**Hand-over after the visit: gantry laser welder for battery trays**

The customer is a young company that equips battery-module lines. It wants a gantry laser welding machine with two camera-guided heads, 40 a year. The first two must be at pilot users within eight months.

**Work.** Nickel tabs are welded to 2 mm aluminium busbars on a plastic tray of 930 x 160 x 8 mm. Seams are up to 12 mm across. Each tab must be pressed down with at least 30 N, though tray height varies by 1 mm either way. Larger trays are coming, so the weld field must be 1,400 x 500 mm. A load with its fixture can reach 50 kg.

**Operator.** One person loads by hand while another tray is welded. Changing over may take 6 s. Trays should lie 800 to 1,250 mm above the floor, with no more than 650 mm of reach. The operator wears no laser goggles. Guarding distances follow ISO 13855.

**Site.** Floor space is 3.4 m wide by 3.3 m deep, under 3.4 m of headroom. The floor takes 3.5 t, with chiller and fume extractor standing elsewhere. Supplies are 400 V three-phase with 15 kW, air at 5 bar with 500 Nl/min, nitrogen and cooling water.

**Upkeep.** Wear parts at the heads must lie within 700 mm of an opening.

**Money.** The works cost should stay under EUR 190,000, without chiller and extractor.

Processes and suppliers are open.

## Design

**What the brief comes down to**

Loading and welding must overlap in time, inside 3.4 m of width. The governing loads are 50 kg anywhere on a table, a hard stop at full speed, and a person leaning on whatever stands at the front. The operator must be kept from both the moving tables and the light.

**Two trays in one width**

1. **Two tables run front to back, one above the other.** Side by side, two 1,400 mm fields need 2,800 mm, plus 250 mm at each end for a head's camera and 165 mm for each gantry leg: 3,630 mm, which is too wide. Stacked, the tops lie at 907 and 1,097 mm, and the machine is 3,005 mm wide over its screw heads.

2. **The lower table runs between the upper table's guides.** It is 2,100 mm wide and clears the outer modules by 20 mm a side. The upper one is 2,640 mm wide and clears the gantry columns by 15 mm.

3. **The stroke is 1,350 mm.** A table is 800 mm deep. The other 550 mm leaves a gap between the stations for a light shutter.

**Moving tables and heads**

4. **Each table has two screw modules, driven in step.** One central screw would let an off-centre load rack a table this wide. With 500 N at the front edge, the front guide blocks carry 500 x 530 / 260 = 1.0 kN. At a corner one module takes up to 1.14 times that, so 0.6 kN a block besides the table's weight, little for size 20 rails, whose blocks commonly carry over 13 kN.

5. **The screws are 25 mm with 20 mm lead.** They give 500 mm/s at 1,500 rpm. A 10 mm lead would need 3,000 rpm, but the 1,496 mm thread whirls at about 1,870 rpm, taking 22 mm at its root.

6. **One drive set serves shuttles, bridge and cross slides.** Eight sets a machine make 320 a year of each bearing block. This serves the cost aim, and linear motors lose on it.

| Axis | Thrust at rated torque | What it moves |
|---|---|---|
| Table | 2 x 679 N | about 300 kg with load and turning parts: 4.5 m/s² |
| Bridge | 2 x 679 N | about 280 kg, plus turning parts |
| Cross slide | 679 N | about 40 kg |
| Focus slide | 1,470 N | head weight, about 0.25 kN |

   The 679 N is 2.4 N m x 2π x 0.9 / 0.020 m. Focus motors have brakes because the heads hang on their screws.

7. **The gantry beam is 150 x 300 x 5 mm steel tube.** With both head units, about 80 kg, at mid-span it bends 785 x 2,670³ / (48 x 210,000 x 5.3 x 10⁷) = 0.03 mm. Each head travels 1,000 mm across. The ranges overlap by 400 mm, so either head can serve the middle.

**Making one weld**

8. **Mirrors trace the seam while the gantry stands still.** Both swing 0.55 degrees each way under a 254 mm lens, giving a field 9.8 mm square, 13.8 mm over its corners, inside a 16 mm nozzle mouth. A 12 mm circle takes 0.68 degrees.

9. **A sprung copper nozzle presses the tab.** An air cylinder drives it down, and the spring gives 30 N as fitted and 40 N after 5 mm. Working at 3 mm leaves 2 mm either way for tray height.

10. **Nitrogen enters low in the nozzle and fume leaves higher, opposite.** An air knife with a 0.05 mm slit guards the lens glass at 190 Nl/min. Two take 380 of the 500 Nl/min.

**Keeping light and hands apart**

11. **An aluminium shutter drops between the stations.** It is cut out around the modules and laps baffles on the deck by 8 mm. Lasers fire only with it down; tables move only with it up.

12. **Light curtains watch the loading space.** At peak torque a table stops in 0.5 / 13.6 = 0.04 s. With 0.03 s response, ISO 13855 asks for 2,000 x 0.07 = 140 mm. The modules, where the nearest shear gap lies, begin 313 mm behind the front curtain. A table 1,000 mm deep, though, would come out to only 58 mm behind it. Both tables are therefore 100 mm shorter at each end, which leaves 58 + 100 = 158 mm and keeps their front and rear tubes alike. The weld field begins 10 mm behind that edge, so it stays whole. The overhead curtains hang 155 mm above the highest work, and their beams pass 8 mm over the front curtain's; level with the shelves they would leave 44 mm open there. They are 920 mm long, as 700 mm would stop 252 mm short of the hood, and a lip on the hood covers the last 32 mm. Beside the console 83 mm would be open under the front curtain, so a sheet guard stands there on each side.

13. **The roof is open over the heads.** Fibres hang from a boom above it in 200 mm bends, and the focus units need the height. The price is scattered light going upward. A closed sheet top must therefore go over heads, fibres and hoses: 390 mm of headroom is left above them, and its weight has to be worked out against the 3.5 t.

**Frame and skin**

14. **The base is welded steel tube on twelve feet.** A mineral casting of 3.0 x 2.8 x 0.3 m would weigh about 5.8 t, over the floor limit, and needs a mould. Only the pads that carry modules and columns are faced, after welding.

15. **Module bodies, covers, carriages and focus bodies are aluminium extrusions.** Six modules a machine, 240 a year, justify the dies. Other covers are laser-cut and folded sheet, which needs no tooling.

**Making**

- Frames, trestles, columns, hood: S235 tube, sawn and welded. Closed tubes need vent holes.
- Deck and pads: S235 plate, laser-cut. Pads get 1 or 2 mm for facing.
- Panels, doors, console: DC01 sheet, 1.5 or 2 mm. Thin walls take rivet nuts. Deburr all cut edges.
- Modules: 6063-T6 sections. Rail seats, shoulders and pin holes are cut in one set-up.
- Bearing blocks, saddles, head plates, pallets: 6061-T6, milled. Table plates: 6061-T6, laser-cut and reamed.
- Nozzles: turned copper.
- Bought: rails, screws, bearings, servos, two 1.5 kW lasers, scan heads, cameras, shutter cylinders, controls, cable carriers.

**Assembly and service**

1. Weld the base, face and drill its pads, paint it and fit the feet.
2. Build the two lower modules on their pads, then fit the lower table. Each module sits on one round and one diamond pin, so hole distance can vary.
3. Do the same with the upper modules and the upper table.
4. Add side supports, bridge modules, beam, cross slides, focus slides, heads and cable carriers.
5. Screw in the electrical panels through the front doors and the lasers through the rear hatches.
6. Lay cables up through the deck. Six carriers feed bridge, saddles and heads.
7. Fit hood, shutter, console and doors. Test the stop circuit and calibrate.

Two rear doors give access to the nozzles.

**Check against the brief**

| Target | Verdict |
|---|---|
| 40 a year | Processes suit it; capacity to be confirmed |
| First two in eight months | Open until delivery of the extrusion dies, the main tooling, is confirmed |
| Seam 12 mm | Met: a 12 mm circle fits the 16 mm mouth, and the mirrors can swing 6.2 degrees. Weld strength, nickel on aluminium, needs trials |
| 30 N, height ±1 mm | Met for tray height: 34 N at the low end; the spring's tolerance must stay within 10% |
| Field 1,400 x 500 mm | Met: 1,600 x 600 mm |
| 50 kg load | Guides met by calculation. The upper table's two inner tubes alone would sag 500 x 2,360³ / (48 x 210,000 x 3.9 x 10⁵) = 1.7 mm, leaving 30 N on a low tray: the heads must follow their height sensors, or the frame be stiffened |
| Load while welding | Met: one table at each station |
| Change in 6 s | To be tested: 2 x 1.0 s shutter + 2.8 s tables = 4.8 s, before cushioning and switching |
| Tray height 800 to 1,250 mm | Met: 907 mm table to 1,119 mm work top |
| Reach 650 mm | Met for today's tray: 570 mm to the pallet's far edge. The table plates have pin holes for this position only, as one 330 mm farther back would put that edge at 900 mm. Missed by a tray filling the 500 mm field: it would end at 755 mm; question to the buyer: may its reach count to grips at mid-depth? |
| Floor 3.4 x 3.3 m | Met: 3,005 x 2,940 mm, doors shut and without hoses. A rear door swinging open makes it 3,560 mm deep, a front one 3,540 mm; the buyer must say if they may |
| Headroom 3.4 m | Met: 3,010 mm at the fume hose, which leaves 390 mm for the closed top |
| 3.5 t | To be weighed: estimate 2.8 t; a sum of pieces gives nearer 3.1 t, both without the closed top |
| 400 V, 15 kW | Met: lasers take 10 kW, the 24 and 48 V supplies 1 kW, and the axes rest meanwhile |
| Air 500 Nl/min | Met by estimate: 450 |
| No goggles | Missed overhead: light leaves above 2,060 mm, so until the top is closed the lasers may fire only with everyone in the room in goggles and no walkway overlooking it. At the front, slots up to 40 mm wide stay open beside the modules and need brushes before leakage is tested; the 1.5 mm shutter's resistance to a stray beam has to be worked out |
| ISO 13855 | Met at the front by calculation, against 140 mm: 313 mm to the shear gaps at the front, 158 mm to a table coming out, 155 mm from the overhead beams down to the work. Where the curtains meet, at the hood and beside the console no more than 11 mm stays open. A table's stopping time is to be measured and its push on a hand tested. Missed at the rear doors: the beam's tray comes within 101 mm, and 1,600 x 0.07 asks for 112 mm, so they need guard locking |
| Wear parts within 700 mm | Met for the nozzles: 590 mm, bridge run back. The lens glasses sit in front of the head plates, so changing them from the rear is to be tested |
| EUR 190,000 | Not costed: a priced parts list must come before release; the shared drives, stock tube and folded sheet serve the cost aim |

**Weak spots still open**

- The shuttle screws run at 80% of their whirling speed; check them on the first machine, and slow them if they whirl.
- The shuttle modules' pin distance may scatter by about 0.16 mm, and the diamond pin takes 0.177 mm. Measure it on the first article; a wider scatter needs narrower lands on the pin.
- The modules are not sealed: a slot about 20 mm high stays open along both sides, between body and cover. Sealing strips must keep spatter off the screws; none are drawn yet.

The model that follows still has the open roof, which holds up its release.

design.py (build123d, millimetres) builds the pieces and their assembly, and ends with product, the parts list, where each made piece names the folder of its shop programs. Its other words: bodies: what moves as one, the first standing still; joins: how the copies of a body hold; joints: a tree, each at 0 in the pose drawn; stops: copies that meet at the end of a range; couples: gears, screws, belts and cables; springs: their two ends; cables: drawn only; order: each copy with the way it comes from, and how far; show: about six seconds of the product at work; slings: cloth or cord fast to two bodies; carries: the load of its use; yearly: how many are made in a year; spec: the ratings, loads, sizes and flows of such a product; drives: what moves each axis; tools: tool points with their payload. Part 1 of 6:

FILE: design.py
"""Twin-shuttle gantry laser welder with two camera-guided heads, for the cell-contact trays of batteries."""
import math
from contextlib import contextmanager
from dataclasses import dataclass, replace

from build123d import *


# ---------------------------------------------------------------- sizes

# Base: x from the middle, y from its front, z from the floor
HALF_WIDTH = 1500
DECK_Z, DECK_T, SEAM = 680, 6, 2
SKIN_T, PANEL_T = 2, 1.5
FRAME_W, FRAME_H, WIDE_W, FRAME_WALL = 100, 80, 200, 4  # tubes under the deck
FRAME_Z = 100  # room for feet and forks
BAY, BAYS = 900, 3
ROWS = [SKIN_T + FRAME_W / 2 + BAY * k for k in range(BAYS + 1)]
DEPTH = ROWS[-1] + FRAME_W / 2
FRAME_HALF = HALF_WIDTH - SKIN_T
FRAME_TOP = DECK_Z - DECK_T
FLOOR_Z = FRAME_Z + FRAME_H
LEG_L = FRAME_TOP - FRAME_H - FLOOR_Z
LEG_X = FRAME_HALF - WIDE_W / 2
DECK_SEAMS = (780, 850, 1280)  # the first on the left only
FOOT_XS, FOOT_PLATE, FOOT_PLATE_T, FOOT_NUT_H, FOOT_L = (-LEG_X, 0, LEG_X), 70, 20, 14.8, 139
PAN_T, PAN_X, PAN_NOTCHES = 3, (30, 1420), (55, 1293)
DOOR_X, DOOR_Z, DOOR_GAP, DOOR_DEPTH = (50, 1298), (188, 585), 2.5, 20
DOOR_MEET = sum(DOOR_X) / 2
DOOR_W, DOOR_H = (DOOR_X[1] - DOOR_X[0] - 3 * DOOR_GAP) / 2, DOOR_Z[1] - DOOR_Z[0] - 2 * DOOR_GAP
DOORS = [(-DOOR_X[1], 1), (-DOOR_X[0], -1), (DOOR_X[0], 1), (DOOR_X[1], -1)]  # each hinged edge, and the way to its lock
LOCK_IN, LOCK_Z = 48, 468
DOOR_STOP_T, LOCK_CAM_T, LOCK_PLAY, LOCK_FLATS = 5, 2, 0.8, 16
LOCK_GRIP = DOOR_DEPTH + DOOR_STOP_T + LOCK_PLAY
HINGE_D, HINGE_L, HINGE_ZS = 12, 60, (260, 450)
HATCH_X, HATCH_Z, HATCH_LAP = (120, 1000), (220, 550), 30  # rear hatches
INLET_X, INLET_Z, INLET_BOLTS, WATER_Z = 1150, 420, 140, 250  # mains on the right, air on the left, cooling water under both
GAS_X = -1070  # nitrogen comes in beside the air
SHUTTLE_RISER, GANTRY_RISER, HOOD_RISER, RISER_D = (940, 2570), (1010, 2645), (1340, 1110), 80  # cable holes in the deck
GROMMET_D, LEAD_HOLE = 35, 14

# Console
CONSOLE_HALF, CONSOLE_FACE, CONSOLE_RUN, CONSOLE_SLOPE, CONSOLE_FOOT = 1170, 44, 50, 40, 30
CONSOLE_RIDGE = CONSOLE_FACE + CONSOLE_RUN * math.tan(math.radians(CONSOLE_SLOPE))
CONSOLE_BACK = CONSOLE_RUN + (CONSOLE_RIDGE - SKIN_T) / math.tan(math.radians(CONSOLE_SLOPE))
CONSOLE_SCREW_XS, CONSOLE_SCREW_Y = (250, 700, 1000), CONSOLE_BACK + 18
CONSOLE_FEED = (90, 122)
BUTTON_PITCH, BUTTON_HOLE, GUARD_T = 150, 22.3, 2  # IEC 60947-5-1, 22 mm
LONG_BEND_R = 5  # inside radius of bends over two metres long

# Travel
SHUTTLE_STROKE, BRIDGE_STROKE, CROSS_STROKE, FOCUS_STROKE, CLAMP_STROKE, NOZZLE_GIVE, SHUTTER_STROKE = 1350, 600, 1000, 250, 30, 5, 500
LIMIT_TRIP = 2  # from the end of the stroke to the limit switch; the drives then stop within 12, short of the buffer

# What locates the parts of the axes
DOWEL_D, DOWEL_L, DOWEL_PROUD, DOWEL_DEPTH = 6, 16, 7, 10  # ISO 8734 pins in H7 holes, and the depth of a blind one
DOWEL_HOLE = (DOWEL_D, DOWEL_D + 1)  # with its lead-in
DOWEL_SEAT = DOWEL_D - 0.02  # reamed undersize in the piece that keeps the pin
DIAMOND_PINS = {"Diamond pin": DOWEL_D - 0.07, "Close diamond pin": DOWEL_D - 0.02}  # the nose of each pair's second pin; the close one keeps a bearing block square to its screw
DIAMOND_L, DIAMOND_LAND, DIAMOND_ANGLE = DOWEL_PROUD + 1, 1, 60  # the nose begins below the face; the width of its two lands, and the angle between its flanks
SHOULDER_W, SHOULDER_H = 5, 3  # the datum edge that each rail is pushed against


@dataclass(frozen=True)
class Guide:
    """A profile rail and its block, to ISO 12090-1."""
    size: int
    rail_w: float
    rail_h: float
    bolt: int
    bolt_l: float
    sink: float
    height: float
    block_w: float
    block_l: float
    hole_along: float
    hole_across: float
    tapped: float


GUIDE_15 = Guide(15, 15, 15, 4, 16, 5.3, 28, 34, 61.4, 26, 26, 5)
GUIDE_20 = Guide(20, 20, 17.5, 5, 20, 8.5, 30, 44, 77.5, 36, 32, 6)
GUIDE_25 = Guide(25, 23, 22, 6, 25, 9, 40, 48, 84, 35, 35, 8)
RAIL_PITCH = 60


@dataclass(frozen=True)
class Drive:
    """A ball screw with its bearings, blocks and servo. Origin on the screw's axis at its shoulder, y toward the motor, the seat below."""
    d: float
    lead: float
    seat: float  # axis over the seat; the blocks are twice as wide
    top: float  # axis to the carriage
    bolt: int
    journal: tuple  # diameter, length, length of its thread
    stub: tuple  # diameter, length
    bearing: tuple  # bore, outside, width
    tail_bearing: tuple
    circlip: tuple  # groove diameter, thickness, width, height of the lugs
    nut: tuple  # diameter, length of the body
    flange: tuple  # diameter, over the flats, thickness, bolt circle, angle of the bolts
    cap: tuple  # thickness, bore, bolt, bolt pitch
    buffer: tuple  # bore, diameter, thickness
    overtravel: float  # from the end of the stroke to the buffer
    lock: tuple  # diameter of the lock nut, length of its plain collar
    coupling: tuple  # diameter, length, clamp screw
    pocket: tuple  # width, floor under the axis, motor wall, corner radius
    motor: tuple  # side, pilot, bolt circle, shaft diameter, shaft length, length
    newton_metres: float
    brake: bool
    servo: str

    width = property(lambda s: 2 * s.seat)
    bearings_l = property(lambda s: 2 * s.bearing[2])
    stub_end = property(lambda s: s.journal[1] + s.stub[1])
    motor_y = property(lambda s: s.stub_end + 2 + s.motor[4])
    pocket_y = property(lambda s: (s.bearings_l + 5, s.motor_y - s.pocket[2]))
    nut_room = property(lambda s: s.cap[0] + s.buffer[2] + s.flange[2])  # from the shoulder to the nut block at the end of travel
    nut_block_l = property(lambda s: s.nut[1] - 1)
    tail_top = property(lambda s: s.tail_bearing[1] / 2 + 5)
    foot_bolts = property(lambda s: [(x * (s.pocket[0] / 2 - s.bolt - 2), y) for x in (-1, 1) for y in (s.journal[1] + 7, s.pocket_y[1] - 10)])
    foot_dowels = property(lambda s: [(0, 12), (0, s.motor_y - 12)])
    tail_bolts = property(lambda s: grid(2 * (s.seat - s.bolt - 2), TAIL_BOLTS, (0, -TAIL_L / 2)))
    tail_dowels = property(lambda s: [(x, -TAIL_L / 2) for x, _ in s.tail_bolts[::2]])
    carriage_bolts = property(lambda s: [(x * (s.seat - s.bolt - 2), y) for x in (-1, 1) for y in (-10, 10 - s.nut_block_l)])
    flange_bolts = property(lambda s: grid(s.flange[3] * math.cos(math.radians(s.flange[4])), s.flange[3] * math.sin(math.radians(s.flange[4]))))
    motor_bolts = property(lambda s: grid(*[s.motor[2] / math.sqrt(2)] * 2))
    clamp_screws = property(lambda s: [(0.36 * s.coupling[0], y, s.coupling[2] + 1) for y in row(s.coupling[1] / 2 + 4, 2)])
    plug_xs = property(lambda s: row(13, 3) if s.brake else row(18, 2))
    thrust = property(lambda s: s.newton_metres * math.tau * 0.9 / s.lead * 1000)

    def thread_l(self, stroke):
        return stroke + 2 * self.overtravel + self.nut_room + self.nut[1] + self.buffer[2] + TAIL_LIP + 1


TAIL_L, TAIL_BOLTS, TAIL_LIP, LEAD_IN, SLIT, SERVO_FLANGE, SERVO_PLUG = 44, 26, 4, 0.5, 1.5, 8, 28
BEARING_PROUD = 0.5  # the fixed bearings stand out of their block, so that the cap clamps them
# Two of the large buffers take a loaded table at full speed, 38 J, in 8 mm with 5.8 kN each.
MAIN = Drive(25, 20, 42, 33, 6, journal=(20, 53, 24), stub=(17, 25), bearing=(20, 47, 14), tail_bearing=(20, 42, 12), circlip=(19, 1.2, 2.6, 4), nut=(47, 45),
             flange=(74, 56, 12, 60, 30), cap=(8, 33, 5, 48), buffer=(30, 52, 20), overtravel=18, lock=(32, 10), coupling=(40, 50, 4), pocket=(56, 28, 16, 11),
             motor=(80, 70, 90, 19, 35, 122), newton_metres=2.4, brake=False, servo="Servo")
BRAKED = replace(MAIN, motor=(*MAIN.motor[:5], 152), brake=True, servo="Shuttle servo")
FINE = Drive(16, 5, 31, 21, 5, journal=(12, 36, 19), stub=(10, 22), bearing=(12, 28, 8), tail_bearing=(10, 26, 8), circlip=(9.6, 1, 1.8, 3.3), nut=(28, 40),
             flange=(48, 40, 10, 38, 45), cap=(6, 23, 4, 34), buffer=(20, 32, 10), overtravel=5, lock=(22, 6), coupling=(30, 40, 3), pocket=(44, 20, 14, 7),
             motor=(60, 50, 70, 14, 30, 140), newton_metres=1.3, brake=True, servo="Brake servo")

# Linear modules: x across, y from the outside of the end cap, z from the underside
MODULE_W, MODULE_H, MODULE_SIDE, MODULE_GROOVES = 220, 130, 84, (28, 52)
MODULE_FLOOR, MODULE_WALL, MODULE_CHANNEL, MODULE_RAIL_X = 12, 6, 92, 78
MODULE_AXIS = MODULE_FLOOR + MAIN.seat
CARRIAGE_Z = MODULE_AXIS + MAIN.top
MODULE_SHELF = CARRIAGE_Z - GUIDE_20.height
COVER_T, COVER_EDGE, COVER_CROWN = 3.5, (102, 106), 80
COVER_RIB_X, COVER_RIB_W, COVER_RIB_Z, COVER_RELIEF = 48, 36, 104, 13  # two T ribs, cut back over the caps: the long cover sags 1 and bears 2 kN
GLIDE = (12, 1)  # strips on the carriage, on which the ribs ride if someone leans on the cover
CAP_T, CAP_SHOULDER, CAP_BOLTS, COVER_BOLT_X, CAP_RECESS = 12, 90, ((MODULE_RAIL_X, 39), (70, 6)), 30, (36, 6, 3, 9)
RATING_PLATE, RATING_PLATE_Z = (58, 40, 0.5), 76
CAP_GROMMET_D, CAP_GROMMET_Z = 40, 100
CARRIAGE_L, CARRIAGE_T, WING_X, CARRIAGE_TOP = 360, 13, (106, 125), 139
BLOCK_Y, NUT_Y, WING_BOLTS = 130, 160, (sum(WING_X), 200)
CARRIAGE_HOME = 245
SHUTTLE_L, BRIDGE_L = 2130, 1370  # their motor ends
SHUTTLE_RAIL_L, BRIDGE_RAIL_L, RAIL_START = 1780, 1060, 30
SHUTTLE_PADS, BRIDGE_PADS, PAD_L, PAD_T, MOUNT_X = 6, 4, 80, 10, 32
SWITCH_Z, SWITCH_BOLTS, SWITCH_FOOT, FLAG_W, FLAG_ZS = 68, 18, 4, 20, (100, 114)
MODULE_Y, INNER_X, OUTER_X = 375, 820, 1180
TRESTLE_W, TRESTLE_H, TRESTLE_POSTS = 80, 200, (1330, 2245)
INNER_Z, OUTER_Z = DECK_Z + PAD_T, DECK_Z + TRESTLE_H + PAD_T


@dataclass(frozen=True)
class Table:
    plates: int
    plate_w: float
    tube: float  # side of the outer tubes and ribs
    inner_h: float  # height of the two tubes over the carriages
    hole_pitch: float
    hole_count: int
    module_x: float
    module_z: float
    drawn: float  # how far it has run in
    pallet_x: float

    half = property(lambda s: s.plates * s.plate_w / 2)
    frame_top = property(lambda s: s.module_z + CARRIAGE_TOP + FOOT_T + s.inner_h)
    top = property(lambda s: s.frame_top + PLATE_T)
    y = property(lambda s: MODULE_Y + CARRIAGE_HOME + s.drawn)
    outer_y = property(lambda s: (TABLE_DEPTH - s.tube) / 2)
    plate_xs = property(lambda s: row(s.plate_w, s.plates))
    edge_screws = property(lambda s: row(s.plate_w / 2 - 20, 3))


TABLE_DEPTH, PLATE_T, PLATE_GAP, TABLE_WALL, FOOT_T, INNER_TUBE_Y = 800, 8, 2, 3, 10, 160  # a table coming out ends 158 behind the front curtain
FOOT_W, FOOT_STOCK, FOOT_HOLDS = 264, 2, [(x, y) for x in (-60, 60) for y in (-110, 110)]  # holes that hold the carriage foot on the mill
STATION_Y, TAPPED_Y = -280, 335  # the row of holes for a pallet's front pin; one farther back would be out of the operator's reach
PALLET_PINS = {"Pallet pin": 8, "Small pallet pin": 6}  # front and rear, each with its own rows of holes, so that the pallet goes on one way only
PIN_BOND, PIN_PLAY, PIN_NOSE = 0.03, 0.5, 7  # off the bonded shank, off the nose, and its length: the nose takes up the plates' seams, the cameras the rest
LOWER = Table(3, 700, 40, 60, 100, 7, INNER_X, INNER_Z, 0, -50)
UPPER = Table(4, 660, 50, 50, 60, 10, OUTER_X, OUTER_Z, SHUTTLE_STROKE, 150)
PALLET, PALLET_DOWELS, PALLET_EDGE, NOTCH = (960, 220, 15), 900, 15, (170, 24, 300)
PALLET_Y = STATION_Y - PALLET_EDGE + PALLET[1] / 2
GRIP_H, GRIP_DEPTH, GRIP_L = 9, 18, 120  # undercuts for the fingers, at the notches and the ends
TRAY, NEST_DEPTH, BUSBAR, BUSBAR_PITCH, BUSBAR_Y = (930, 160, 8), 3, (130, 42, 2), 155, 50
NEST_PLAY, NEST_LEAD_IN, TRAY_KEY = (1.5, 0.7), 1.5, 25  # at each end and side; one corner is cut off, so that the tray goes in one way only
WORK_H = PALLET[2] - NEST_DEPTH + TRAY[2] + BUSBAR[2]

# Gantry
GANTRY_X, COLUMN_W, COLUMN_X, COLUMN_PITCH = 1335, 100, 1385, 550
SOLE, SOLE_T, COLUMN_FOOT_T, SOLE_BOLTS = (110, 180), 20, 15, (60, 144)
SOLE_DOWEL = (0, SOLE_BOLTS[1] / 2)
BEARER_X = (OUTER_X + WIDE_W / 2, FRAME_HALF - FRAME_W)  # a tube under each column, between two ties
SILL_Z, SILL_FRONT = 1040, 1100
BRIDGE_Z, BRIDGE_REAR, BRIDGE_DRAWN = 1410, 2754, 450
SIDE_BEAM_Z = BRIDGE_Z - PAD_T - FRAME_H
COLUMN_Z = DECK_Z + SOLE_T + COLUMN_FOOT_T
COLUMN_YS = [BRIDGE_REAR - 190 - COLUMN_PITCH * k for k in (2, 1, 0)]
BEAM, BEAM_WALL, BEAM_HALF = (150, 300), 5, 1435
BEAM_Y = BRIDGE_REAR - CARRIAGE_HOME - BRIDGE_DRAWN
BEAM_Z = BRIDGE_Z + CARRIAGE_TOP + FOOT_T + BEAM[1] / 2
BEAM_FACE, BEAM_TOP = BEAM_Y - BEAM[0] / 2, BEAM_Z + BEAM[1] / 2
BEAM_TRAY_X, BEAM_TRAY = (60, 1200), (85, 30)
CROSS_RAIL_L, CROSS_RAIL_Z, CROSS_SCREW_Z, CROSS_PAD_T, RAIL_BAR_W = 1900, 120, 46, 14, 30
RAIL_BAR_H = CROSS_PAD_T + MAIN.seat + MAIN.top - GUIDE_25.height
SADDLE, SADDLE_BLOCK_X, SADDLE_NUT_X, CROSS_REACH = (240, 300, 20), 75, 100, 800
SADDLE_Y = BEAM_FACE - RAIL_BAR_H - GUIDE_25.height
CROSS_ORIGIN = CROSS_REACH + MAIN.overtravel + SADDLE_NUT_X + MAIN.nut_room
HEAD_X = {-1: -335, 1: 205}

# Focus slides: x across, y upward from the lower end, z forward from the saddle
FOCUS_W, FOCUS_L, FOCUS_FLOOR, FOCUS_CHANNEL, FOCUS_WALL, FOCUS_RAIL_X, FOCUS_RAIL_L = 144, 600, 10, 66, 5, 52, 470
FOCUS_Z, FOCUS_HOME, FOCUS_DRAWN, FOCUS_BLOCK_Y, FOCUS_NUT_Y = 1370, 115, 200, 70, 100
FOCUS_RAIL_Y = FOCUS_RAIL_L / 2 + 5
FOCUS_AXIS = FOCUS_FLOOR + FINE.seat
FOCUS_H = FOCUS_AXIS + FINE.top
FOCUS_SHELF = FOCUS_H - GUIDE_15.height
FOCUS_ORIGIN = FOCUS_HOME + FOCUS_STROKE + FINE.overtravel + FOCUS_NUT_Y + FINE.nut_room
FOCUS_MOUNTS, POST_BOLTS = (44, 110), (2 * FOCUS_RAIL_X, 50, 555)
FOCUS_BACK = SADDLE_Y - SADDLE[2]
SLIDE_Z = FOCUS_Z + FOCUS_HOME + FOCUS_DRAWN

# Heads: x from the laser's axis, y from the front of the head plate, z over the floor as drawn
HEAD_PLATE_T, HEAD_PLATE_Z, HEAD_PLATE_SUNK = 15, (1230, SLIDE_Z + 110), (7, 9)
HEAD_Y = FOCUS_BACK - FOCUS_H - HEAD_PLATE_T
LASER_Y, FOCAL_LENGTH, LENS_L, LENS_RECESS, SCANNER = -68, 254, 70, 4, (110, 120, 150)
SCANNER_Z = UPPER.top + WORK_H + FOCAL_LENGTH + LENS_L + SCANNER[2] / 2
SCANNER_BOLTS, SCANNER_FLANGE, SCANNER_PORTS_H, COLLIMATOR, FIBRE_PORT_Z = (128, 110), 8, 16, (-24, -175), 330
MIRROR, MIRROR_Z, MIRROR_SWING, GALVO_D, GALVO_SPAN = (20, 2, 26), -25, 6.2, 22, (20, 56)  # the scanner's whole swing; a weld takes only WELD_SWING of it
AIR_KNIFE, AIR_KNIFE_Z, AIR_KNIFE_BOLTS, AIR_SLIT = (68, 26, 20), 1355, 48, 0.05  # the slit takes 190 Nl/min, and its hose leaves it 4.3 bar
CAMERA_X, CAMERA_PLATE_T, CAMERA_Z, CAMERA_ARM_Z, CAMERA_ARM_BOLTS, CAMERA_BOLTS = 190, 8, 1370, 1408, (60, 16), 24
CAMERA_DOWELS = 100
LIGHT, LIGHT_Z, LIGHT_BOLTS = (120, 120, 70), 1195, (80, 40)
CLAMP_RAIL_L, CLAMP_RAIL_Z, CLAMP_Z, CLAMP_SLIDE, ARM_Z, ARM_T, ARM_BOLTS = 150, 1310, 1305, (36, 12), 1210, 15, 20
ARM_NOSE = 19  # from the nozzle's axis to each flat round it
CYLINDER, CYLINDER_X, CYLINDER_Z, CYLINDER_BOLTS = (40, 26, 76), 46, 1280, (28, 44)
NOZZLE_D, NOZZLE_PRESS, SPRING_L, SPRING_D, SPRING_WIRE, SPRING_COILS, SPRING_FREE = 25, 3, 25, 34, 2.2, 3, 39
NOZZLE_CLIP = (23.9, 1.2, 3, 4.4)  # DIN 471
GAS_PORT_Z, FUME_PORT_Z, FUME_PORT_D, KEY_SLOT, GAS_FITTING = 11, 28, 14, (12, 4.2), (9, 16, 4)  # over the tip; the fitting's diameter, length and stud
NOZZLE_TIP = UPPER.top + WORK_H + CLAMP_STROKE - NOZZLE_PRESS  # at the cylinder's full stroke the spring presses with 36 N, 2 short of its stop
WELD_SWING = 0.55  # of both mirrors at once in a weld: a seam 14 across, inside the nozzle's mouth
PIPE_D, PIPE_WALL, PIPE_R, PIPE_OFF, PIPE_Z, PIPE_LEAD, PIPE_TOP, PIPE_TURN = 40, 2, 80, 80, 1150, 60, 1380, 50  # it points at the nozzle
SNOUT_L, SNOUT_IN, SNOUT_WALL = 75, 15, 1.5  # ends 2.5 from the nozzle's fume port
PIPE_X = (PIPE_OFF + PIPE_LEAD + PIPE_R) * math.cos(math.radians(PIPE_TURN))
PIPE_Y = LASER_Y - (PIPE_OFF + PIPE_LEAD + PIPE_R) * math.sin(math.radians(PIPE_TURN))
HOLDER_Z, HOLDER_W, HOLDER_T = 1290, 50, 6
BRACKET_T, UPRIGHT_W, UPRIGHT_TOP, UPRIGHT_BOLTS, UPRIGHT_FOOT = 3, 70, 2420, (24, 40), 30
FIBRE_CLAMP, FIBRE_CLAMP_Z, FIBRE_CLAMP_BOLTS, FIBRE_CAP_T = (60, 54, 40), 2390, 45, 22
FIBRE_EYE, FIBRE_SEATS, FIBRE_R = 30, ((12, 0, -6), (8, -6, 6), (8, 6, 6)), 200  # diameter and place of the fibre and two water hoses; the fibre's least radius in motion

# Cable chains
CHAIN, CHAIN_PITCH, CHAIN_RIB, CHAIN_WALL = (70, 44), 22, (13, 2), 1.5
CHAIN_END, CHAIN_COLLAR, CHAIN_FLOOR, CHAIN_BOSS, CHAIN_BOLTS = 60, 8, 4, 2, 30
CHAIN_PLATE_T, CHAIN_POST_T = 8, 6
CROSS_CHAIN_R, CROSS_CHAIN_FIXED, CROSS_CHAIN_RUNS = 230, 200, 680
CHAIN_POST_TOP = BEAM_TOP + 2 * CROSS_CHAIN_R
FOCUS_CHAIN, FOCUS_CHAIN_X, FOCUS_CHAIN_R, FOCUS_CHAIN_Z, FOCUS_CHAIN_LEG = (65, 32), 410, 50, 2200, 185
CHAIN_ARM_Z, CHAIN_GUIDE_Z, CHAIN_GUIDE_TOP, CHAIN_GUIDE_BOLTS = 2150, 2010, 2480, 36
FOCUS_CHAIN_Y = (HEAD_Y + FOCUS_BACK - CHAIN_PLATE_T) / 2
FIBRE_EYE_Y = -CHAIN_PLATE_T - BRACKET_T - FIBRE_CLAMP[1]
BRIDGE_CHAIN_X, BRIDGE_CHAIN_FIXED, BRIDGE_CHAIN_LOOP, TROUGH_Y, TROUGH_Z = 1150, 2230, 1930, (1780, 2320), 1330

# Hood
HOOD_Y, HOOD_Z, HOOD_BEVEL, HOOD_FLANGE, HOOD_REAR = 980, (1285, 2060), 15, 70, 2770
HOOD_TUBE, HOOD_WALL, HOOD_FOOT, HOOD_FOOT_T, HOOD_FOOT_BOLTS = 50, 3, 85, 15, (42, 70)
POST_X, POST_YS = FRAME_HALF - HOOD_TUBE / 2, (HOOD_Y + 45, HOOD_REAR - HOOD_TUBE / 2)
POST_Z, HOOD_FRAME_TOP, MID_RAIL_Z = DECK_Z + HOOD_FOOT_T, HOOD_Z[1] - SKIN_T, HOOD_Z[0] + SKIN_T + HOOD_TUBE / 2
TOP_RAIL_Z, RAIL_HALF = HOOD_FRAME_TOP - HOOD_TUBE / 2, POST_X - HOOD_TUBE / 2
PANEL_Z = DECK_Z + 5
HOOD_SCREW_XS = (200, 700, 1200)
SIDE_SCREW_ZS, SIDE_RAIL_Z = (760, 1200, 1420, 1950), 1610
REAR_TUBE, REAR_SILL_HALF, REAR_FOOT, GUSSET = 80, 1225, (230, 115, 15), (125, 110, 6)
REAR_SILL_Z, REAR_Y = DECK_Z + REAR_FOOT[2] + REAR_TUBE / 2, HOOD_REAR - REAR_TUBE / 2
SERVICE_X, SERVICE_Z = (REAR_TUBE / 2, 800), (REAR_SILL_Z + REAR_TUBE / 2, TOP_RAIL_Z - HOOD_TUBE / 2)  # two doors at the rear, 590 from the nozzles with the bridge run back
SERVICE_W, SERVICE_H = (b - a - 2 * DOOR_GAP for a, b in (SERVICE_X, SERVICE_Z))
SERVICE_LOCK_Z, SERVICE_HINGE_ZS, SERVICE_STUD_Z, DOOR_STRIP_W, REAR_SCREW_XS = 1100, (950, 1830), 1600, 20, (900, 1200)
GUARD_SWITCH, GUARD_BOLTS, SERVICE_SWITCH = (72, 22, 20), 50, (200, 35, 20)  # switch and tag; on a door: from the middle, in from its face, the tag under the rail
ROOF_Y, ROOF_SCREW_YS, FIBRE_HOLE = 1380, (1230, 1340), (770, 1210)
JAMB_X, JAMB_BOLTS, PROFILE, SLOT_DEPTH = (1370, 1490), 480, 40, 11
SHELF_X, SHELF_Y, SHELF_H, SHELF_POSTS = 1200, (30, HOOD_Y - 2), 50, (62, 790)
CURTAIN, CURTAIN_L, CURTAIN_Y, CURTAIN_PANE, CURTAIN_ENDS = (14, 28), 920, 510, (1.5, 14), (10, 22)  # from each end: its screw, its window
CURTAIN_LEAD_Y = CURTAIN_Y + CURTAIN_L / 2 - sum(CURTAIN_ENDS)
FRONT_CURTAIN_L, FRONT_CURTAIN_Z = 540, 1011  # upright on the front shelf posts, from the console's ridge to the shelves
SHELF_SKIRT = 75  # the shelves' front and inner edges reach down to the front curtain's last beam
CURTAIN_Z = HOOD_Z[0] + SHELF_H - SHELF_SKIRT + CURTAIN[1] / 2
HOOD_LIP, HOOD_LIP_Z = (40, 30), HOOD_Z[0] + LONG_BEND_R + SKIN_T  # depth and height; just over the overhead curtains
CONSOLE_GUARD_X, CONSOLE_GUARD_Y = (CONSOLE_HALF + SKIN_T + 4, RAIL_HALF - 4), SHELF_POSTS[0] - CURTAIN[1] / 2 - 4
SLEEVE, SLEEVE_RIM, SLEEVE_ZS, SLEEVES = (312, 226), 8, (1450, 1704), 5
MONITOR, MONITOR_AT, MONITOR_DEPTH, VESA = (370, 300), (1010, 1735), 45, 100
MONITOR_GASKET = (3, 1)  # foam behind the bezel, and how far the bracket squeezes it
TOWER_AT, TOWER_D, TOWER_BASE, TOWER_TIER, TOWER_FOOT, TOWER_BOLTS = (1430, 1085), 56, 196, 48, 4, 46
TOWER_RING, TOWER_KNUCKLE, TOWER_KNUCKLE_Z, TOWER_VENTS = 4, (46, 30), 62, 12
MAST_Y, MAST_X, MAST_L = 1150, (605, 770), 850
# The shutter comes down between the two tables' stations, out of reach from the front, and laps the baffles on the deck
SHUTTER_HALF, SHUTTER_Z, SHUTTER_H, SHUTTER_LIP, SHUTTER_X, STUD_W = 1322, 1290, 645, 20, 480, 120
SHUTTER_CYLINDER, SHUTTER_BORE, SHUTTER_PISTON, SHUTTER_BODY_Z, SHUTTER_PORT_Z = (52, 34, 700), 20, 60, 1650, 1315
SLIDER, SLIDER_BOLTS, SHUTTER_BOLT_ZS = (12, 100), (36, 30), (1365, 1975)
SHUTTER_GAP, MODULE_GAP, SHUTTER_SWITCH_X, CHECK_VALVE = 5, 15, 42, (20, 30, 5)  # to what it laps, and beside a module; the valve's diameter, length and stud
BAFFLE_H, BAFFLE_FOOT, BAFFLE_XS = 118, 25, (INNER_X - WING_X[1] - 10, INNER_X + WING_X[1] + 10, OUTER_X + MODULE_W / 2)
STUD_BACK = POST_YS[0] - HOOD_TUBE / 2 + STUD_W
SHUTTER_Y, SLIDER_Z = STUD_BACK + SHUTTER_CYLINDER[1] + SLIDER[0], SHUTTER_BODY_Z + SHUTTER_STROKE / 2
SENSOR, SENSOR_AT, SENSOR_FOOT_YS, SENSOR_BOLTS, STAND_T = (80, 40, 56), (1368, 1200, 1150), (1140, 1162), 30, 5

# Electrics: all behind the doors and hatches
BOARD_PANEL, BOARD_PANEL_Y, BOARD_PANEL_T, BOARD_PANEL_XS = (580, 360), 400, 4, (355, 995)
PANEL_RAIL, PANEL_SCREW_XS, EAR_T = (40, 60), (-250, 0, 250), 3
PANEL_RAIL_Y = BOARD_PANEL_Y + BOARD_PANEL_T
PAN_TOP = FLOOR_Z + PAN_T
UNIT_Z = PAN_TOP + 200
DRIVE_UNITS = {"Servo drive": ((55, 170, 170), (-245, -175, -105, -35, 35)), "Branch breaker": ((54, 75, 90), (105, 165))}
SUPPLY = ((65, 125, 125), (240,))
POWER_UNITS = {"Main breaker": ((54, 75, 90), (-250,)), "Line filter": ((60, 90, 180), (-170,)), "Contactor": ((45, 90, 85), (-90, -10)),
               "Control breaker": ((36, 75, 90), (45,)), "Safety controller": ((90, 100, 115), (120,)), "Terminal block": ((100, 50, 60), (230,))}
CONTROL_UNITS = {"Motion controller": ((130, 90, 100), (-210,)), "Vision computer": ((80, 200, 220), (-85,)), "Light controller": ((60, 120, 130), (10,)), "Valve island": ((100, 70, 80), (110,))}
RELAY_BOARD, RELAY_BOARD_HOLES, RELAY_BOARD_X, STANDOFF_L = (90, 70, 1.6), (80, 60), 230, 10
RELAY_TERMINALS, RELAY_BOARD_ZS = (-30, -15, 0, 15, 30), (100, 0, -100)  # one board each for the brakes of the lower shuttle, the upper shuttle and the focus slides
EARTH_STUD, EARTH_LUG = (6, 16, 14, 2), (12, 1, 22)  # stud: thread, length, bare flange, its height; ring terminal: width, thickness, reach
DOOR_STUD_IN, DOOR_STUD_Z, HOOD_STUD_Z, BEAM_STUD_X = 70, 540, 1000, -1330
LASER, LASER_AT, LASER_BOLTS = (440, 550, 130), (500, 2380), (470, 480)

# Fasteners: head diameter, head height, key
CAP_HEAD = {3: (5.5, 3, 2.5), 4: (7, 4, 3), 5: (8.5, 5, 4), 6: (10, 6, 5), 8: (13, 8, 6), 12: (18, 12, 10)}
BUTTON_HEAD = {4: (7.6, 2.2, 2.5), 5: (9.5, 2.75, 3)}
CLEAR = {3: 3.4, 4: 4.5, 5: 5.5, 6: 6.6, 8: 9, 12: 13.5}
COUNTERBORE = {4: 8, 5: 10, 6: 11, 8: 15}
SUNK = {4: 5, 5: 6, 6: 7}  # depth of the counterbore
COUNTERSINK_M5 = 11.2
RIVET_NUT = {4: (6.1, 6.9, 4.7, 4.5, 5.2), 5: (7.1, 7.9, 5.6, 5.5, 6.8), 6: (9.1, 9.9, 7.2, 6.5, 8.5)}  # reduced head: hole, head, neck, thread's length, length behind the wall as set
VENT_D = 4.5  # lets the air out of closed tubes in welding

UP, DOWN, LEFT, RIGHT, FRONT, BACK = (0, 0, 1), (0, 0, -1), (-1, 0, 0), (1, 0, 0), (0, -1, 0), (0, 1, 0)
SIDES = (-1, 1)
SIDE_NAME = {-1: "left", 1: "right"}
ON = (Align.CENTER, Align.CENTER, Align.MIN)
UNDER = (Align.CENTER, Align.CENTER, Align.MAX)


# ---------------------------------------------------------------- features

def row(pitch, count):
    return [pitch * (k - (count - 1) / 2) for k in range(count)]


def grid(across, along, centre=(0, 0)):
    return [(centre[0] + u * across / 2, centre[1] + v * along / 2) for u in SIDES for v in SIDES]


def both(values):
    return [side * value for side in SIDES for value in values]


def facing(point, way):
    return Plane(point, z_dir=way).location


def block(xs, ys, zs, mode=Mode.ADD):
    with Locations((min(xs), min(ys), min(zs))):
        Box(*(abs(b - a) for a, b in (xs, ys, zs)), align=Align.MIN, mode=mode)


def rod(d, start, way, length, mode=Mode.ADD):
    with Locations(facing(start, way)):
        Cylinder(d / 2, length, align=ON, mode=mode)


def holes(d, points, way, depth, mouth=0):
    """Holes in a face that looks along way; mouth is the diameter of a 90 degree chamfer or countersink. d may be the two together."""
    d, mouth = d if isinstance(d, tuple) else (d, mouth)
    with Locations([facing(point, way) for point in points]):
        Cylinder(d / 2, depth, align=UNDER, mode=Mode.SUBTRACT)
        if mouth:
            Cone(d / 2, mouth / 2, (mouth - d) / 2, align=UNDER, mode=Mode.SUBTRACT)


def rivet_hole(thread):
    """Takes a rivet nut, its head flush."""
    return RIVET_NUT[thread][:2]


def counterbores(bolt, points, way, sunk, depth):
    holes(COUNTERBORE[bolt], points, way, sunk)
    holes(CLEAR[bolt], points, way, depth)


def turned(points, axis=Axis.Z):
    """Revolves an outline of (radius, position along the axis)."""
    with BuildSketch(Plane.XZ if axis == Axis.Z else Plane.XY, mode=Mode.PRIVATE) as outline:
        with BuildLine():
            Polyline(*points, close=True)
        make_face()
    revolve(outline.sketch, axis)


def strip(points, t, r=None):
    """The section of a bent sheet: the metal lies left of the path, r inside each bend."""
    r, path = r or t, [Vector(p) for p in points]
    lefts = [Vector(UP).cross(b - a).normalized() for a, b in zip(path, path[1:])]
    mitres = [(p + q) / (1 + p.dot(q)) for p, q in zip([lefts[0], *lefts], [*lefts, lefts[-1]])]
    with BuildSketch(mode=Mode.PRIVATE) as section:
        with BuildLine():
            Polyline(*path, *[p + m * t for p, m in zip(path, mitres)][::-1], close=True)
        make_face()
        for point, mitre, before, after in zip(path[1:], mitres[1:], lefts, lefts[1:]):
            for corner, radius in zip((point, point + mitre * t), (r + t, r) if before.cross(after).Z > 0 else (r, r + t)):
                fillet(section.vertices().sort_by_distance(corner)[0], radius)
    return section.sketch


def along_x(section, xs, mode=Mode.ADD):
    extrude(Plane.YZ.offset(xs[0]) * section, xs[1] - xs[0], dir=RIGHT, mode=mode)


def along_y(section, ys, mode=Mode.ADD):
    extrude(Plane.XZ.offset(-ys[0]) * section, ys[1] - ys[0], dir=BACK, mode=mode)


def along_z(section, zs, mode=Mode.ADD):
    extrude(Plane.XY.offset(zs[0]) * section, zs[1] - zs[0], dir=UP, mode=mode)


def outline(points, radius=0):
    with BuildSketch(mode=Mode.PRIVATE) as shape:
        with BuildLine():
            Polyline(*points, close=True)
        make_face()
        if radius:
            fillet(shape.vertices(), radius)
    return shape.sketch


def window(us, vs, radius=3):
    return outline([(us[0], vs[0]), (us[1], vs[0]), (us[1], vs[1]), (us[0], vs[1])], radius)


def mirrored(half):
    """A closed outline from its right half."""
    return [*half, *[(-u, v) for u, v in reversed(half)]]


def tube(size, axis, wall, *drillings):
    """EN 10219 tube about the origin, of that size in x, y and z. Each drilling goes through one wall: (diameter, way, spots on that face)."""
    k = "xyz".index(axis)
    across = [size[i] for i in range(3) if i != k]
    with BuildPart() as piece:
        with BuildSketch(mode=Mode.PRIVATE) as section:
            RectangleRounded(*across, 2 * wall)
            RectangleRounded(across[0] - 2 * wall, across[1] - 2 * wall, wall, mode=Mode.SUBTRACT)
        (along_x, along_y, along_z)[k](section.sketch, (-size[k] / 2, size[k] / 2))
        for d, way, spots in drillings:
            face = Vector(*(w * s / 2 for w, s in zip(way, size)))
            holes(d, [face + Vector(*(spot if isinstance(spot, tuple) else [spot * (i == k) for i in range(3)])) for spot in spots], way, wall + 1)
    return piece.part


def plate(size, *drillings, radius=0):
    """A flat plate on z = 0 about the z axis. Each drilling is (diameter, spots)."""
    with BuildPart() as piece:
        with BuildSketch():
            if radius:
                RectangleRounded(size[0], size[1], radius)
            else:
                Rectangle(size[0], size[1])
            for d, spots in drillings:
                with Locations(spots):
                    Circle(d / 2, mode=Mode.SUBTRACT)
        extrude(amount=size[2])
    return piece.part


def ring(inside, outside, length):
    with BuildPart() as piece:
        Cylinder(outside / 2, length, align=ON)
        Cylinder(inside / 2, length, align=ON, mode=Mode.SUBTRACT)
    return piece.part


# ---------------------------------------------------------------- base

def make_top_cross_tube():
    return tube((2 * FRAME_HALF, FRAME_W, FRAME_H), "x", FRAME_WALL, (VENT_D, DOWN, [FRAME_HALF / 2]))


def make_bottom_cross_tube():
    return tube((2 * FRAME_HALF, FRAME_W, FRAME_H), "x", FRAME_WALL, (20, DOWN, FOOT_XS))


def make_tie():
    return tube((FRAME_W, BAY - FRAME_W, FRAME_H), "y", FRAME_WALL, (VENT_D, DOWN, [0]))


def make_wide_tie():
    return tube((WIDE_W, BAY - FRAME_W, FRAME_H), "y", FRAME_WALL, (VENT_D, DOWN, [0]))


def make_column_bearer():
    return tube((BEARER_X[1] - BEARER_X[0], WIDE_W, FRAME_H), "x", FRAME_WALL, (VENT_D, DOWN, [0]))


def make_panel_rail():
    """An electrical panel is screwed to its front, straight through the door."""
    return tube((BOARD_PANEL[0], *PANEL_RAIL), "x", HOOD_WALL, (rivet_hole(5), FRONT, PANEL_SCREW_XS))


def make_middle_leg():
    return tube((FRAME_W, FRAME_W, LEG_L), "z", FRAME_WALL, (VENT_D, BACK, [0]))


def make_side_leg():
    return tube((WIDE_W, FRAME_W, LEG_L), "z", FRAME_WALL, (VENT_D, BACK, [0]))


def make_foot_plate():
    return plate((FOOT_PLATE, FOOT_PLATE, FOOT_PLATE_T), (16, [(0, 0)]), radius=5)


def make_door_stop():
    return plate((40, LEG_L, DOOR_STOP_T))


def pan(t, *drillings):
    """A floor sheet about the middle of its bay, notched for the legs; where it lies on the right, and turned over on the left."""
    (x0, x1), (n0, n1), y, clear = PAN_X, PAN_NOTCHES, BAY / 2 - 10, (BAY - FRAME_W) / 2 - 5
    half = [(x0, clear), (n0, clear), (n0, y), (n1, y), (n1, clear), (x1, clear)]
    with BuildPart() as sheet:
        along_z(outline([*half, *[(u, -v) for u, v in reversed(half)]], 2), (-t / 2, t / 2))
        for d, spots in drillings:
            holes(d, [(u, v, t / 2) for u, v in spots], UP, t)
    return sheet.part


def make_middle_pan():
    return pan(PANEL_T)


def make_front_pan():
    return pan(PAN_T)


def make_rear_pan():
    return pan(PAN_T, (rivet_hole(6), grid(*LASER_BOLTS, (LASER_AT[0], LASER_AT[1] - ROWS[-1] + BAY / 2))))


def deck(xs, *drillings):
    """A deck plate between two seams, where it lies on the right; the left one is the same turned over."""
    with BuildPart() as piece:
        block((xs[0] + SEAM / 2, xs[1] - SEAM / 2 * (xs[1] < HALF_WIDTH)), (0, DEPTH + SKIN_T), (-DECK_T / 2, DECK_T / 2))
        for d, spots in (*drillings, (5, [(x, CONSOLE_SCREW_Y) for x in CONSOLE_SCREW_XS if xs[0] < x < xs[1]])):
            if spots:
                holes(d, [(x, y, DECK_T / 2) for x, y in spots], UP, DECK_T)
    return piece.part


REAR_FOOT_BOLT = (REAR_FOOT[0] / 2 - 20, HOOD_REAR - REAR_FOOT[1] + 17)
HOOD_FEET = {y: -1 if y == POST_YS[1] else 1 for y in (*SHELF_POSTS, *POST_YS)}  # each post, and the way its foot points


def make_left_deck_plate():
    return deck((0, DECK_SEAMS[0]), (5, [REAR_FOOT_BOLT]))


def make_right_deck_plate():
    return deck((0, DECK_SEAMS[1]), (5, [REAR_FOOT_BOLT]), (GROMMET_D, [CONSOLE_FEED]))


def make_deck_strip():
    return deck(DECK_SEAMS[:2])


def make_side_deck_plate():
    return deck(DECK_SEAMS[1:], (RISER_D, [SHUTTLE_RISER, GANTRY_RISER]))


def make_edge_deck_plate():
    return deck((DECK_SEAMS[2], HALF_WIDTH), (RISER_D, [HOOD_RISER]), (5, [(POST_X, y + way * v) for y, way in HOOD_FEET.items() for v in HOOD_FOOT_BOLTS]))


def make_front_skin():
    with BuildPart() as skin:
        block((-HALF_WIDTH, HALF_WIDTH), (0, SKIN_T), (FRAME_Z, FRAME_TOP))
        for side in SIDES:
            along_y(window(sorted(side * x for x in DOOR_X), DOOR_Z, 1), (0, SKIN_T), Mode.SUBTRACT)
    return skin.part


def hatch_screws():
    xs, zs = (HATCH_X[0] - HATCH_LAP / 2, sum(HATCH_X) / 2, HATCH_X[1] + HATCH_LAP / 2), (HATCH_Z[0] - HATCH_LAP / 2, HATCH_Z[1] + HATCH_LAP / 2)
    return [(x, z) for x in xs for z in zs]


def rear_skin_nuts():
    return [(side * x, z) for side in SIDES for x, z in hatch_screws()] + [(x, INLET_Z + z) for x in (-INLET_X, GAS_X, INLET_X) for z in row(INLET_BOLTS, 2)]


def rear_skin_grommets():
    return [(x, z) for x in both([INLET_X]) for z in (WATER_Z, INLET_Z)] + [(GAS_X, INLET_Z)]


def make_rear_skin():
    with BuildPart() as skin:
        block((-HALF_WIDTH, HALF_WIDTH), (0, SKIN_T), (FRAME_Z, FRAME_TOP))
        for side in SIDES:
            along_y(window(sorted(side * x for x in HATCH_X), HATCH_Z, 10), (0, SKIN_T), Mode.SUBTRACT)
        holes(rivet_hole(4), [(x, SKIN_T, z) for x, z in rear_skin_nuts()], BACK, SKIN_T)
        holes(GROMMET_D, [(x, 0, z) for x, z in rear_skin_grommets()], FRONT, SKIN_T)
    return skin.part


def make_side_skin():
    return plate((FRAME_TOP - FRAME_Z, DEPTH - SKIN_T, SKIN_T))


def make_rear_hatch():
    centre = (sum(HATCH_X) / 2, sum(HATCH_Z) / 2)
    with BuildPart() as hatch:
        with BuildSketch(Plane.XZ):
            RectangleRounded(HATCH_X[1] - HATCH_X[0] + 2 * HATCH_LAP, HATCH_Z[1] - HATCH_Z[0] + 2 * HATCH_LAP, 5)
            with Locations([(x - centre[0], z - centre[1]) for x, z in hatch_screws()]):
                Circle(CLEAR[4] / 2, mode=Mode.SUBTRACT)
            with GridLocations(190, 24, 4, 8):
                SlotOverall(160, 7, mode=Mode.SUBTRACT)  # vents
        extrude(amount=-PANEL_T)
    return hatch.part


def door(hand, size=(DOOR_W, DOOR_H), lock_z=LOCK_Z - sum(DOOR_Z) / 2):
    """A pan with its face on y = 0 and the lock toward that side."""
    w, h, clear = size[0] / 2, size[1] / 2, 2 * PANEL_T + 1
    with BuildPart() as pan:
        along_z(strip([(-w, DOOR_DEPTH), (-w, 0), (w, 0), (w, DOOR_DEPTH)], PANEL_T), (clear - h, h - clear))
        along_x(strip([(DOOR_DEPTH, h), (0, h), (0, -h), (DOOR_DEPTH, -h)], PANEL_T), (clear - w, w - clear))
        with BuildSketch(Plane.XZ):
            with Locations((hand * (w - LOCK_IN), lock_z)):
                Circle(9.6)
                Rectangle(LOCK_FLATS + 0.2, 20, mode=Mode.INTERSECT)  # flats keep the lock from turning
        extrude(amount=-PANEL_T, mode=Mode.SUBTRACT)
    return pan.part


def make_left_hung_door():
    return door(1)


def make_right_hung_door():
    return door(-1)


def make_hinge_fixed_half():
    """About its pin; the frame lies at -x, behind it."""
    with BuildPart() as half:
        for z in (-HINGE_L / 2, HINGE_L / 4):
            rod(HINGE_D, (0, 0, z), UP, HINGE_L / 4)
            block((-HINGE_D - 4, -2), (2, HINGE_D / 2 + 1), (z, z + HINGE_L / 4))
        rod(HINGE_D / 2, (0, 0, -HINGE_L / 2), UP, HINGE_L)
    return half.part


def make_hinge_door_half():
    knuckle = HINGE_L / 4 - 0.1
    with BuildPart() as half:
        rod(HINGE_D, (0, 0, -knuckle), UP, 2 * knuckle)
        block((2, HINGE_D + 4), (2, HINGE_D / 2 + 1), (-knuckle, knuckle))
        rod(HINGE_D / 2 + 0.1, (0, 0, -knuckle), UP, 2 * knuckle, Mode.SUBTRACT)
    return half.part


def make_lock_barrel():
    with BuildPart() as barrel:
        turned([(6.6, -25), (9.5, -25), (9.5, 0), (11.5, 0), (11.5, 1.5), (10.5, 2.5), (6.6, 2.5)])
        for side in SIDES:
            block((-10, 10), (side * LOCK_FLATS / 2, side * 10), (-25, 0), Mode.SUBTRACT)
    return barrel.part


def make_lock_plug():
    with BuildPart() as plug:
        turned([(0, -LOCK_GRIP), (6.5, -LOCK_GRIP), (6.5, 2.6), (8, 2.6), (8, 3.5), (0, 3.5)])
        block((-3, 3), (-3, 3), (0.2 - LOCK_GRIP - LOCK_CAM_T, -LOCK_GRIP))  # square that drives the cam
        block((-1, 1), (-4, 4), (-6, 3.5), Mode.SUBTRACT)  # keyway
        holes(4, [(0, 0, 0.2 - LOCK_GRIP - LOCK_CAM_T)], DOWN, 9)
    return plug.part


def make_lock_cam():
    with BuildPart() as cam:
        with BuildSketch(Plane.XY.offset(-LOCK_GRIP)):
            with Locations((16, 0)):
                RectangleRounded(48, 16, 4)
            Rectangle(6.1, 6.1, mode=Mode.SUBTRACT)
        extrude(amount=-LOCK_CAM_T)
    return cam.part


def hexagon_nut(d, flats, height):
    with BuildPart() as nut:
        with BuildSketch():
            RegularPolygon(flats / 2, 6, major_radius=False)
            Circle(d / 2, mode=Mode.SUBTRACT)
        extrude(amount=height)
    return nut.part


def make_lock_nut():
    return hexagon_nut(19, 22, 3)


def make_foot_nut():
    return hexagon_nut(16, 24, FOOT_NUT_H)


def make_levelling_foot():
    with BuildPart() as foot:
        turned([(0, 0), (40, 0), (40, 9), (18, 19), (15, 22), (6, 22), (6, 30), (8, 30), (8, FOOT_L - 1), (7, FOOT_L), (0, FOOT_L)])
        with BuildSketch(Plane.XY.offset(30)):
            RegularPolygon(12, 6, major_radius=False)
        extrude(amount=9)
    return foot.part


def make_module_pad():
    return plate((MODULE_W, PAD_L, PAD_T), (8, [(x, 0) for x in both([MOUNT_X])]), (DOWEL_SEAT, [(0, 0)]))


def make_trestle_front_post():
    return tube((TRESTLE_W, TRESTLE_W, TRESTLE_H), "z", FRAME_WALL, (VENT_D, BACK, [-TRESTLE_H / 4]))


def make_trestle_post():
    return tube((TRESTLE_W, TRESTLE_W, TRESTLE_H - TRESTLE_W), "z", FRAME_WALL, (VENT_D, BACK, [0]))


def make_trestle_spacer():
    return tube((MODULE_W - 2 * TRESTLE_W, TRESTLE_W, TRESTLE_W), "x", FRAME_WALL, (VENT_D, DOWN, [0]))


def make_trestle_beam():
    return tube((TRESTLE_W, SHUTTLE_L - TRESTLE_W, TRESTLE_W), "y", FRAME_WALL)


def make_sole_plate():
    return plate((*SOLE, SOLE_T), (12, grid(*SOLE_BOLTS)), (DOWEL_SEAT, [SOLE_DOWEL]))


def baffle(length):
    """Stands on the deck, under the lower table's way; its back on y = 0."""
    with BuildPart() as angle:
        along_x(strip([(-BAFFLE_FOOT, 0), (0, 0), (0, BAFFLE_H)], SKIN_T), (-length / 2, length / 2))
    return angle.part


def make_middle_baffle():
    return baffle(2 * BAFFLE_XS[0])


def make_side_baffle():
    return baffle(BAFFLE_XS[2] - BAFFLE_XS[1])


def make_console_guard():
    """Beside the console, in front of the front curtain's lower end."""
    return baffle(CONSOLE_GUARD_X[1] - CONSOLE_GUARD_X[0])

# ---------------------------------------------------------------- console

def make_console():
    with BuildPart() as console:
        along_x(strip([(CONSOLE_BACK + CONSOLE_FOOT, SKIN_T), (CONSOLE_BACK, SKIN_T), (CONSOLE_RUN, CONSOLE_RIDGE), (0, CONSOLE_FACE), (0, 0)], SKIN_T, LONG_BEND_R), (-CONSOLE_HALF, CONSOLE_HALF))
        holes(BUTTON_HOLE, [button_seat(x).position for x in row(BUTTON_PITCH, 5)], button_seat(0).z_axis.direction, SKIN_T + 1)
        holes(CLEAR[5], [(x, CONSOLE_SCREW_Y, SKIN_T) for x in both(CONSOLE_SCREW_XS)], UP, SKIN_T)
    return console.part


def button_seat(x):
    return Location((x, CONSOLE_RUN / 2, (CONSOLE_FACE + CONSOLE_RIDGE) / 2), (CONSOLE_SLOPE, 0, 0))


def make_console_end():
    """Welded against the end of the console."""
    with BuildPart() as end:
        along_x(outline([(0, 0), (CONSOLE_BACK + 2, 0), (CONSOLE_BACK, SKIN_T), (CONSOLE_RUN, CONSOLE_RIDGE - 1), (0, CONSOLE_FACE - 1)]), (-SKIN_T / 2, SKIN_T / 2))
    return end.part


def make_button_barrel():
    with BuildPart() as barrel:
        turned([(0, -18), (11, -18), (11, 0), (14.75, 0), (14.75, 8.8), (12.5, 11), (11.3, 11), (11.3, 5), (0, 5)])
    return barrel.part


def make_button_cap():
    with BuildPart() as cap:
        turned([(0, 5), (11.25, 5), (11.25, 11), (10.5, 11.8), (0, 11.8)])
    return cap.part


def make_button_nut():
    return hexagon_nut(22, 26, 5)


def make_button_contacts():
    with BuildPart() as contacts:
        block((-15, 15), (-15, 15), (-24, -14))
        with GridLocations(10, 0, 2, 1):
            with Locations((0, 0, -24)):
                Box(9.6, 36, 24, align=UNDER)
        holes(22, [(0, 0, -14)], UP, 4)
    return contacts.part


def make_stop_barrel():
    with BuildPart() as barrel:
        turned([(0, -18), (11, -18), (11, GUARD_T), (14.75, GUARD_T), (14.75, 12), (13.5, 13), (0, 13)])
    return barrel.part


def make_stop_mushroom():
    with BuildPart() as head:
        turned([(0, 13), (9, 13), (9, 22), (20, 22), (20, 41), (0, 41)])
        fillet(head.edges().group_by(Axis.Z)[-1], 9)
        with BuildSketch(Plane.XY.offset(41)):  # the way to turn it free
            for angle in (0, 120, 240):
                SlotArc(CenterArc((0, 0), 8, angle, 80), 1.6)
        extrude(amount=-0.7, mode=Mode.SUBTRACT)
    return head.part


def make_stop_guard():
    with BuildPart() as guard:
        turned([(BUTTON_HOLE / 2, 0), (31, 0), (34, 38), (31, 38), (28, GUARD_T), (BUTTON_HOLE / 2, GUARD_T)])
        block((-40, 40), (-14, 14), (12, 40), Mode.SUBTRACT)  # room for the fingers
    return guard.part


# ---------------------------------------------------------------- guides and screw drives

def rail_holes(length):
    return row(RAIL_PITCH, int((length - 20) // RAIL_PITCH) + 1)


def rail_section(guide, play=0):
    w, h = guide.rail_w / 2 + play, guide.rail_h
    return outline(mirrored([(w, 0), (w, 0.45 * h), (w - 0.15 * h, 0.58 * h), (w - 0.15 * h, 0.68 * h), (w, 0.8 * h), (w, h + play)]))


def rail_seat(guide, x, z):
    """Part of an outline, going inward: the shoulder inboard of a rail at x."""
    edge = x - guide.rail_w / 2
    return [(edge, z), (edge, z + SHOULDER_H), (edge - SHOULDER_W, z + SHOULDER_H), (edge - SHOULDER_W, z)]


def make_rail(guide, length):
    with BuildPart() as rail:
        along_y(rail_section(guide), (-length / 2, length / 2))
        spots = [(0, y, guide.rail_h) for y in rail_holes(length)]
        holes(CAP_HEAD[guide.bolt][0] + 1, spots, UP, guide.sink)
        holes(CLEAR[guide.bolt], spots, UP, guide.rail_h)
    return rail.part


def make_guide_block(guide):
    w, steel = guide.block_w / 2, 0.33 * guide.block_l
    with BuildPart() as carriage:
        block((-w, w), (-steel, steel), (5, guide.height))
        block((0.6 - w, w - 0.6), (-guide.block_l / 2, guide.block_l / 2), (5, guide.height - 1))  # end caps with wipers
        along_y(rail_section(guide, 0.05), (-guide.block_l, guide.block_l), Mode.SUBTRACT)
        holes(guide.bolt, [(x, y, guide.height) for x, y in grid(guide.hole_across, guide.hole_along)], UP, guide.tapped)
    return carriage.part


def block_bolts(guide, across, along):
    return [spot for centre in grid(across, along) for spot in grid(guide.hole_across, guide.hole_along, centre)]


def make_ball_screw(drive, stroke):
    (journal, journal_l, _), r, tail, (groove, clip, *_) = drive.journal, drive.d / 2, drive.tail_bearing[0] / 2, drive.circlip
    end, stub = -drive.thread_l(stroke), drive.stub[0] / 2
    seat = end - drive.tail_bearing[2]
    with BuildPart() as screw:
        turned([(0, drive.stub_end), (stub - LEAD_IN, drive.stub_end), (stub, drive.stub_end - LEAD_IN), (stub, journal_l), (journal / 2 - LEAD_IN, journal_l), (journal / 2, journal_l - LEAD_IN),
                (journal / 2, 0), (r - 0.5, 0), (r, -0.5), (r, end + 0.5), (r - 0.5, end),
                (tail, end), (tail, seat), (groove / 2, seat), (groove / 2, seat - clip - 0.1), (tail, seat - clip - 0.1), (tail, seat - 3.5), (tail - 0.5, seat - 4), (0, seat - 4)], Axis.Y)
    return screw.part


def make_ball_nut(drive):
    """Its flange seats on y = 0."""
    d, flats, t = drive.flange[:3]
    with BuildPart() as nut:
        rod(d, (0, 0, 0), BACK, t)
        block((-d, d), (0, t), (-flats / 2, flats / 2), Mode.INTERSECT)
        rod(drive.nut[0], (0, 0, 0), FRONT, drive.nut[1])
        holes(CLEAR[drive.bolt], [(x, t, z) for x, z in drive.flange_bolts], BACK, t)
        holes(drive.d + 0.2, [(0, t, 0)], BACK, t + drive.nut[1])
    return nut.part


def make_nut_block(drive):
    with BuildPart() as housing:
        block((-drive.seat, drive.seat), (-drive.nut_block_l, 0), (-drive.nut[0] / 2 - 6, drive.top))
        holes(drive.nut[0] + 0.02, [(0, 0, 0)], BACK, drive.nut_block_l, drive.nut[0] + 0.02 + 2 * LEAD_IN)
        holes(drive.bolt, [(x, 0, z) for x, z in drive.flange_bolts], BACK, 3 * drive.bolt)
        holes(drive.bolt, [(x, y, drive.top) for x, y in drive.carriage_bolts], UP, 3 * drive.bolt - 1)
    return housing.part


def drive_pocket(drive):
    width, _, _, radius = drive.pocket
    return window((-width / 2, width / 2), drive.pocket_y, radius)


def make_drive_block(drive):
    """Holds the fixed bearings at its front and the servo at its back, with the coupling in the pocket between."""
    with BuildPart() as housing:
        block((-drive.seat, drive.seat), (BEARING_PROUD, drive.motor_y), (-drive.seat, drive.seat))
        along_z(drive_pocket(drive), (-drive.pocket[1], drive.seat), Mode.SUBTRACT)
        holes(drive.bearing[1], [(0, BEARING_PROUD, 0)], FRONT, drive.bearings_l - BEARING_PROUD, drive.bearing[1] + 2 * LEAD_IN)
        holes(drive.cap[1], [(0, 0, 0)], FRONT, drive.pocket_y[0] + 1)
        holes(drive.motor[1], [(0, drive.motor_y, 0)], BACK, 4, drive.motor[1] + 2 * LEAD_IN)  # the servo's pilot
        holes(drive.coupling[0] + 4, [(0, drive.motor_y, 0)], BACK, drive.pocket[2] + drive.pocket[3])
        holes(drive.cap[2], [(x, BEARING_PROUD, z) for x, z in grid(drive.cap[3], drive.cap[3])], FRONT, 3 * drive.cap[2])
        holes(drive.bolt, [(x, drive.motor_y, z) for x, z in drive.motor_bolts], BACK, drive.pocket[2])
        holes(CLEAR[drive.bolt], [(x, y, -drive.pocket[1]) for x, y in drive.foot_bolts], UP, drive.seat)
        holes(DOWEL_HOLE, [(x, y, -drive.seat) for x, y in drive.foot_dowels], DOWN, DOWEL_DEPTH)
    return housing.part


def make_bearing_cap(drive):
    t, bore, bolt, pitch = drive.cap
    return plate((pitch + 3 * bolt, pitch + 3 * bolt, t), (bore, [(0, 0)]), (CLEAR[bolt], grid(pitch, pitch)), radius=5)


def tail_screw_l(drive):
    return 10 * round((drive.seat + drive.tail_top + 1) / 10)


def tail_sunk(drive):
    return drive.seat + drive.tail_top + 2 * drive.bolt - 2 - tail_screw_l(drive)


def make_tail_block(drive):
    """The floating bearing slides in it; y = 0 is the face toward the nut."""
    with BuildPart() as housing:
        block((-drive.seat, drive.seat), (-TAIL_L, 0), (-drive.seat, drive.tail_top))
        holes(drive.tail_bearing[1], [(0, -TAIL_L, 0)], FRONT, TAIL_L - TAIL_LIP, drive.tail_bearing[1] + 2 * LEAD_IN)
        holes(drive.cap[1], [(0, 0, 0)], BACK, TAIL_LIP)
        counterbores(drive.bolt, [(x, y, drive.tail_top) for x, y in drive.tail_bolts], UP, tail_sunk(drive), drive.seat + drive.tail_top)
        holes(DOWEL_HOLE, [(x, y, -drive.seat) for x, y in drive.tail_dowels], DOWN, DOWEL_DEPTH)
    return housing.part


def make_buffer_ring(drive):
    return ring(*drive.buffer)


def race_d(bearing):
    return round(bearing[0] + 0.32 * (bearing[1] - bearing[0]), 1)


def make_inner_ring(bearing):
    return ring(bearing[0], race_d(bearing), bearing[2])
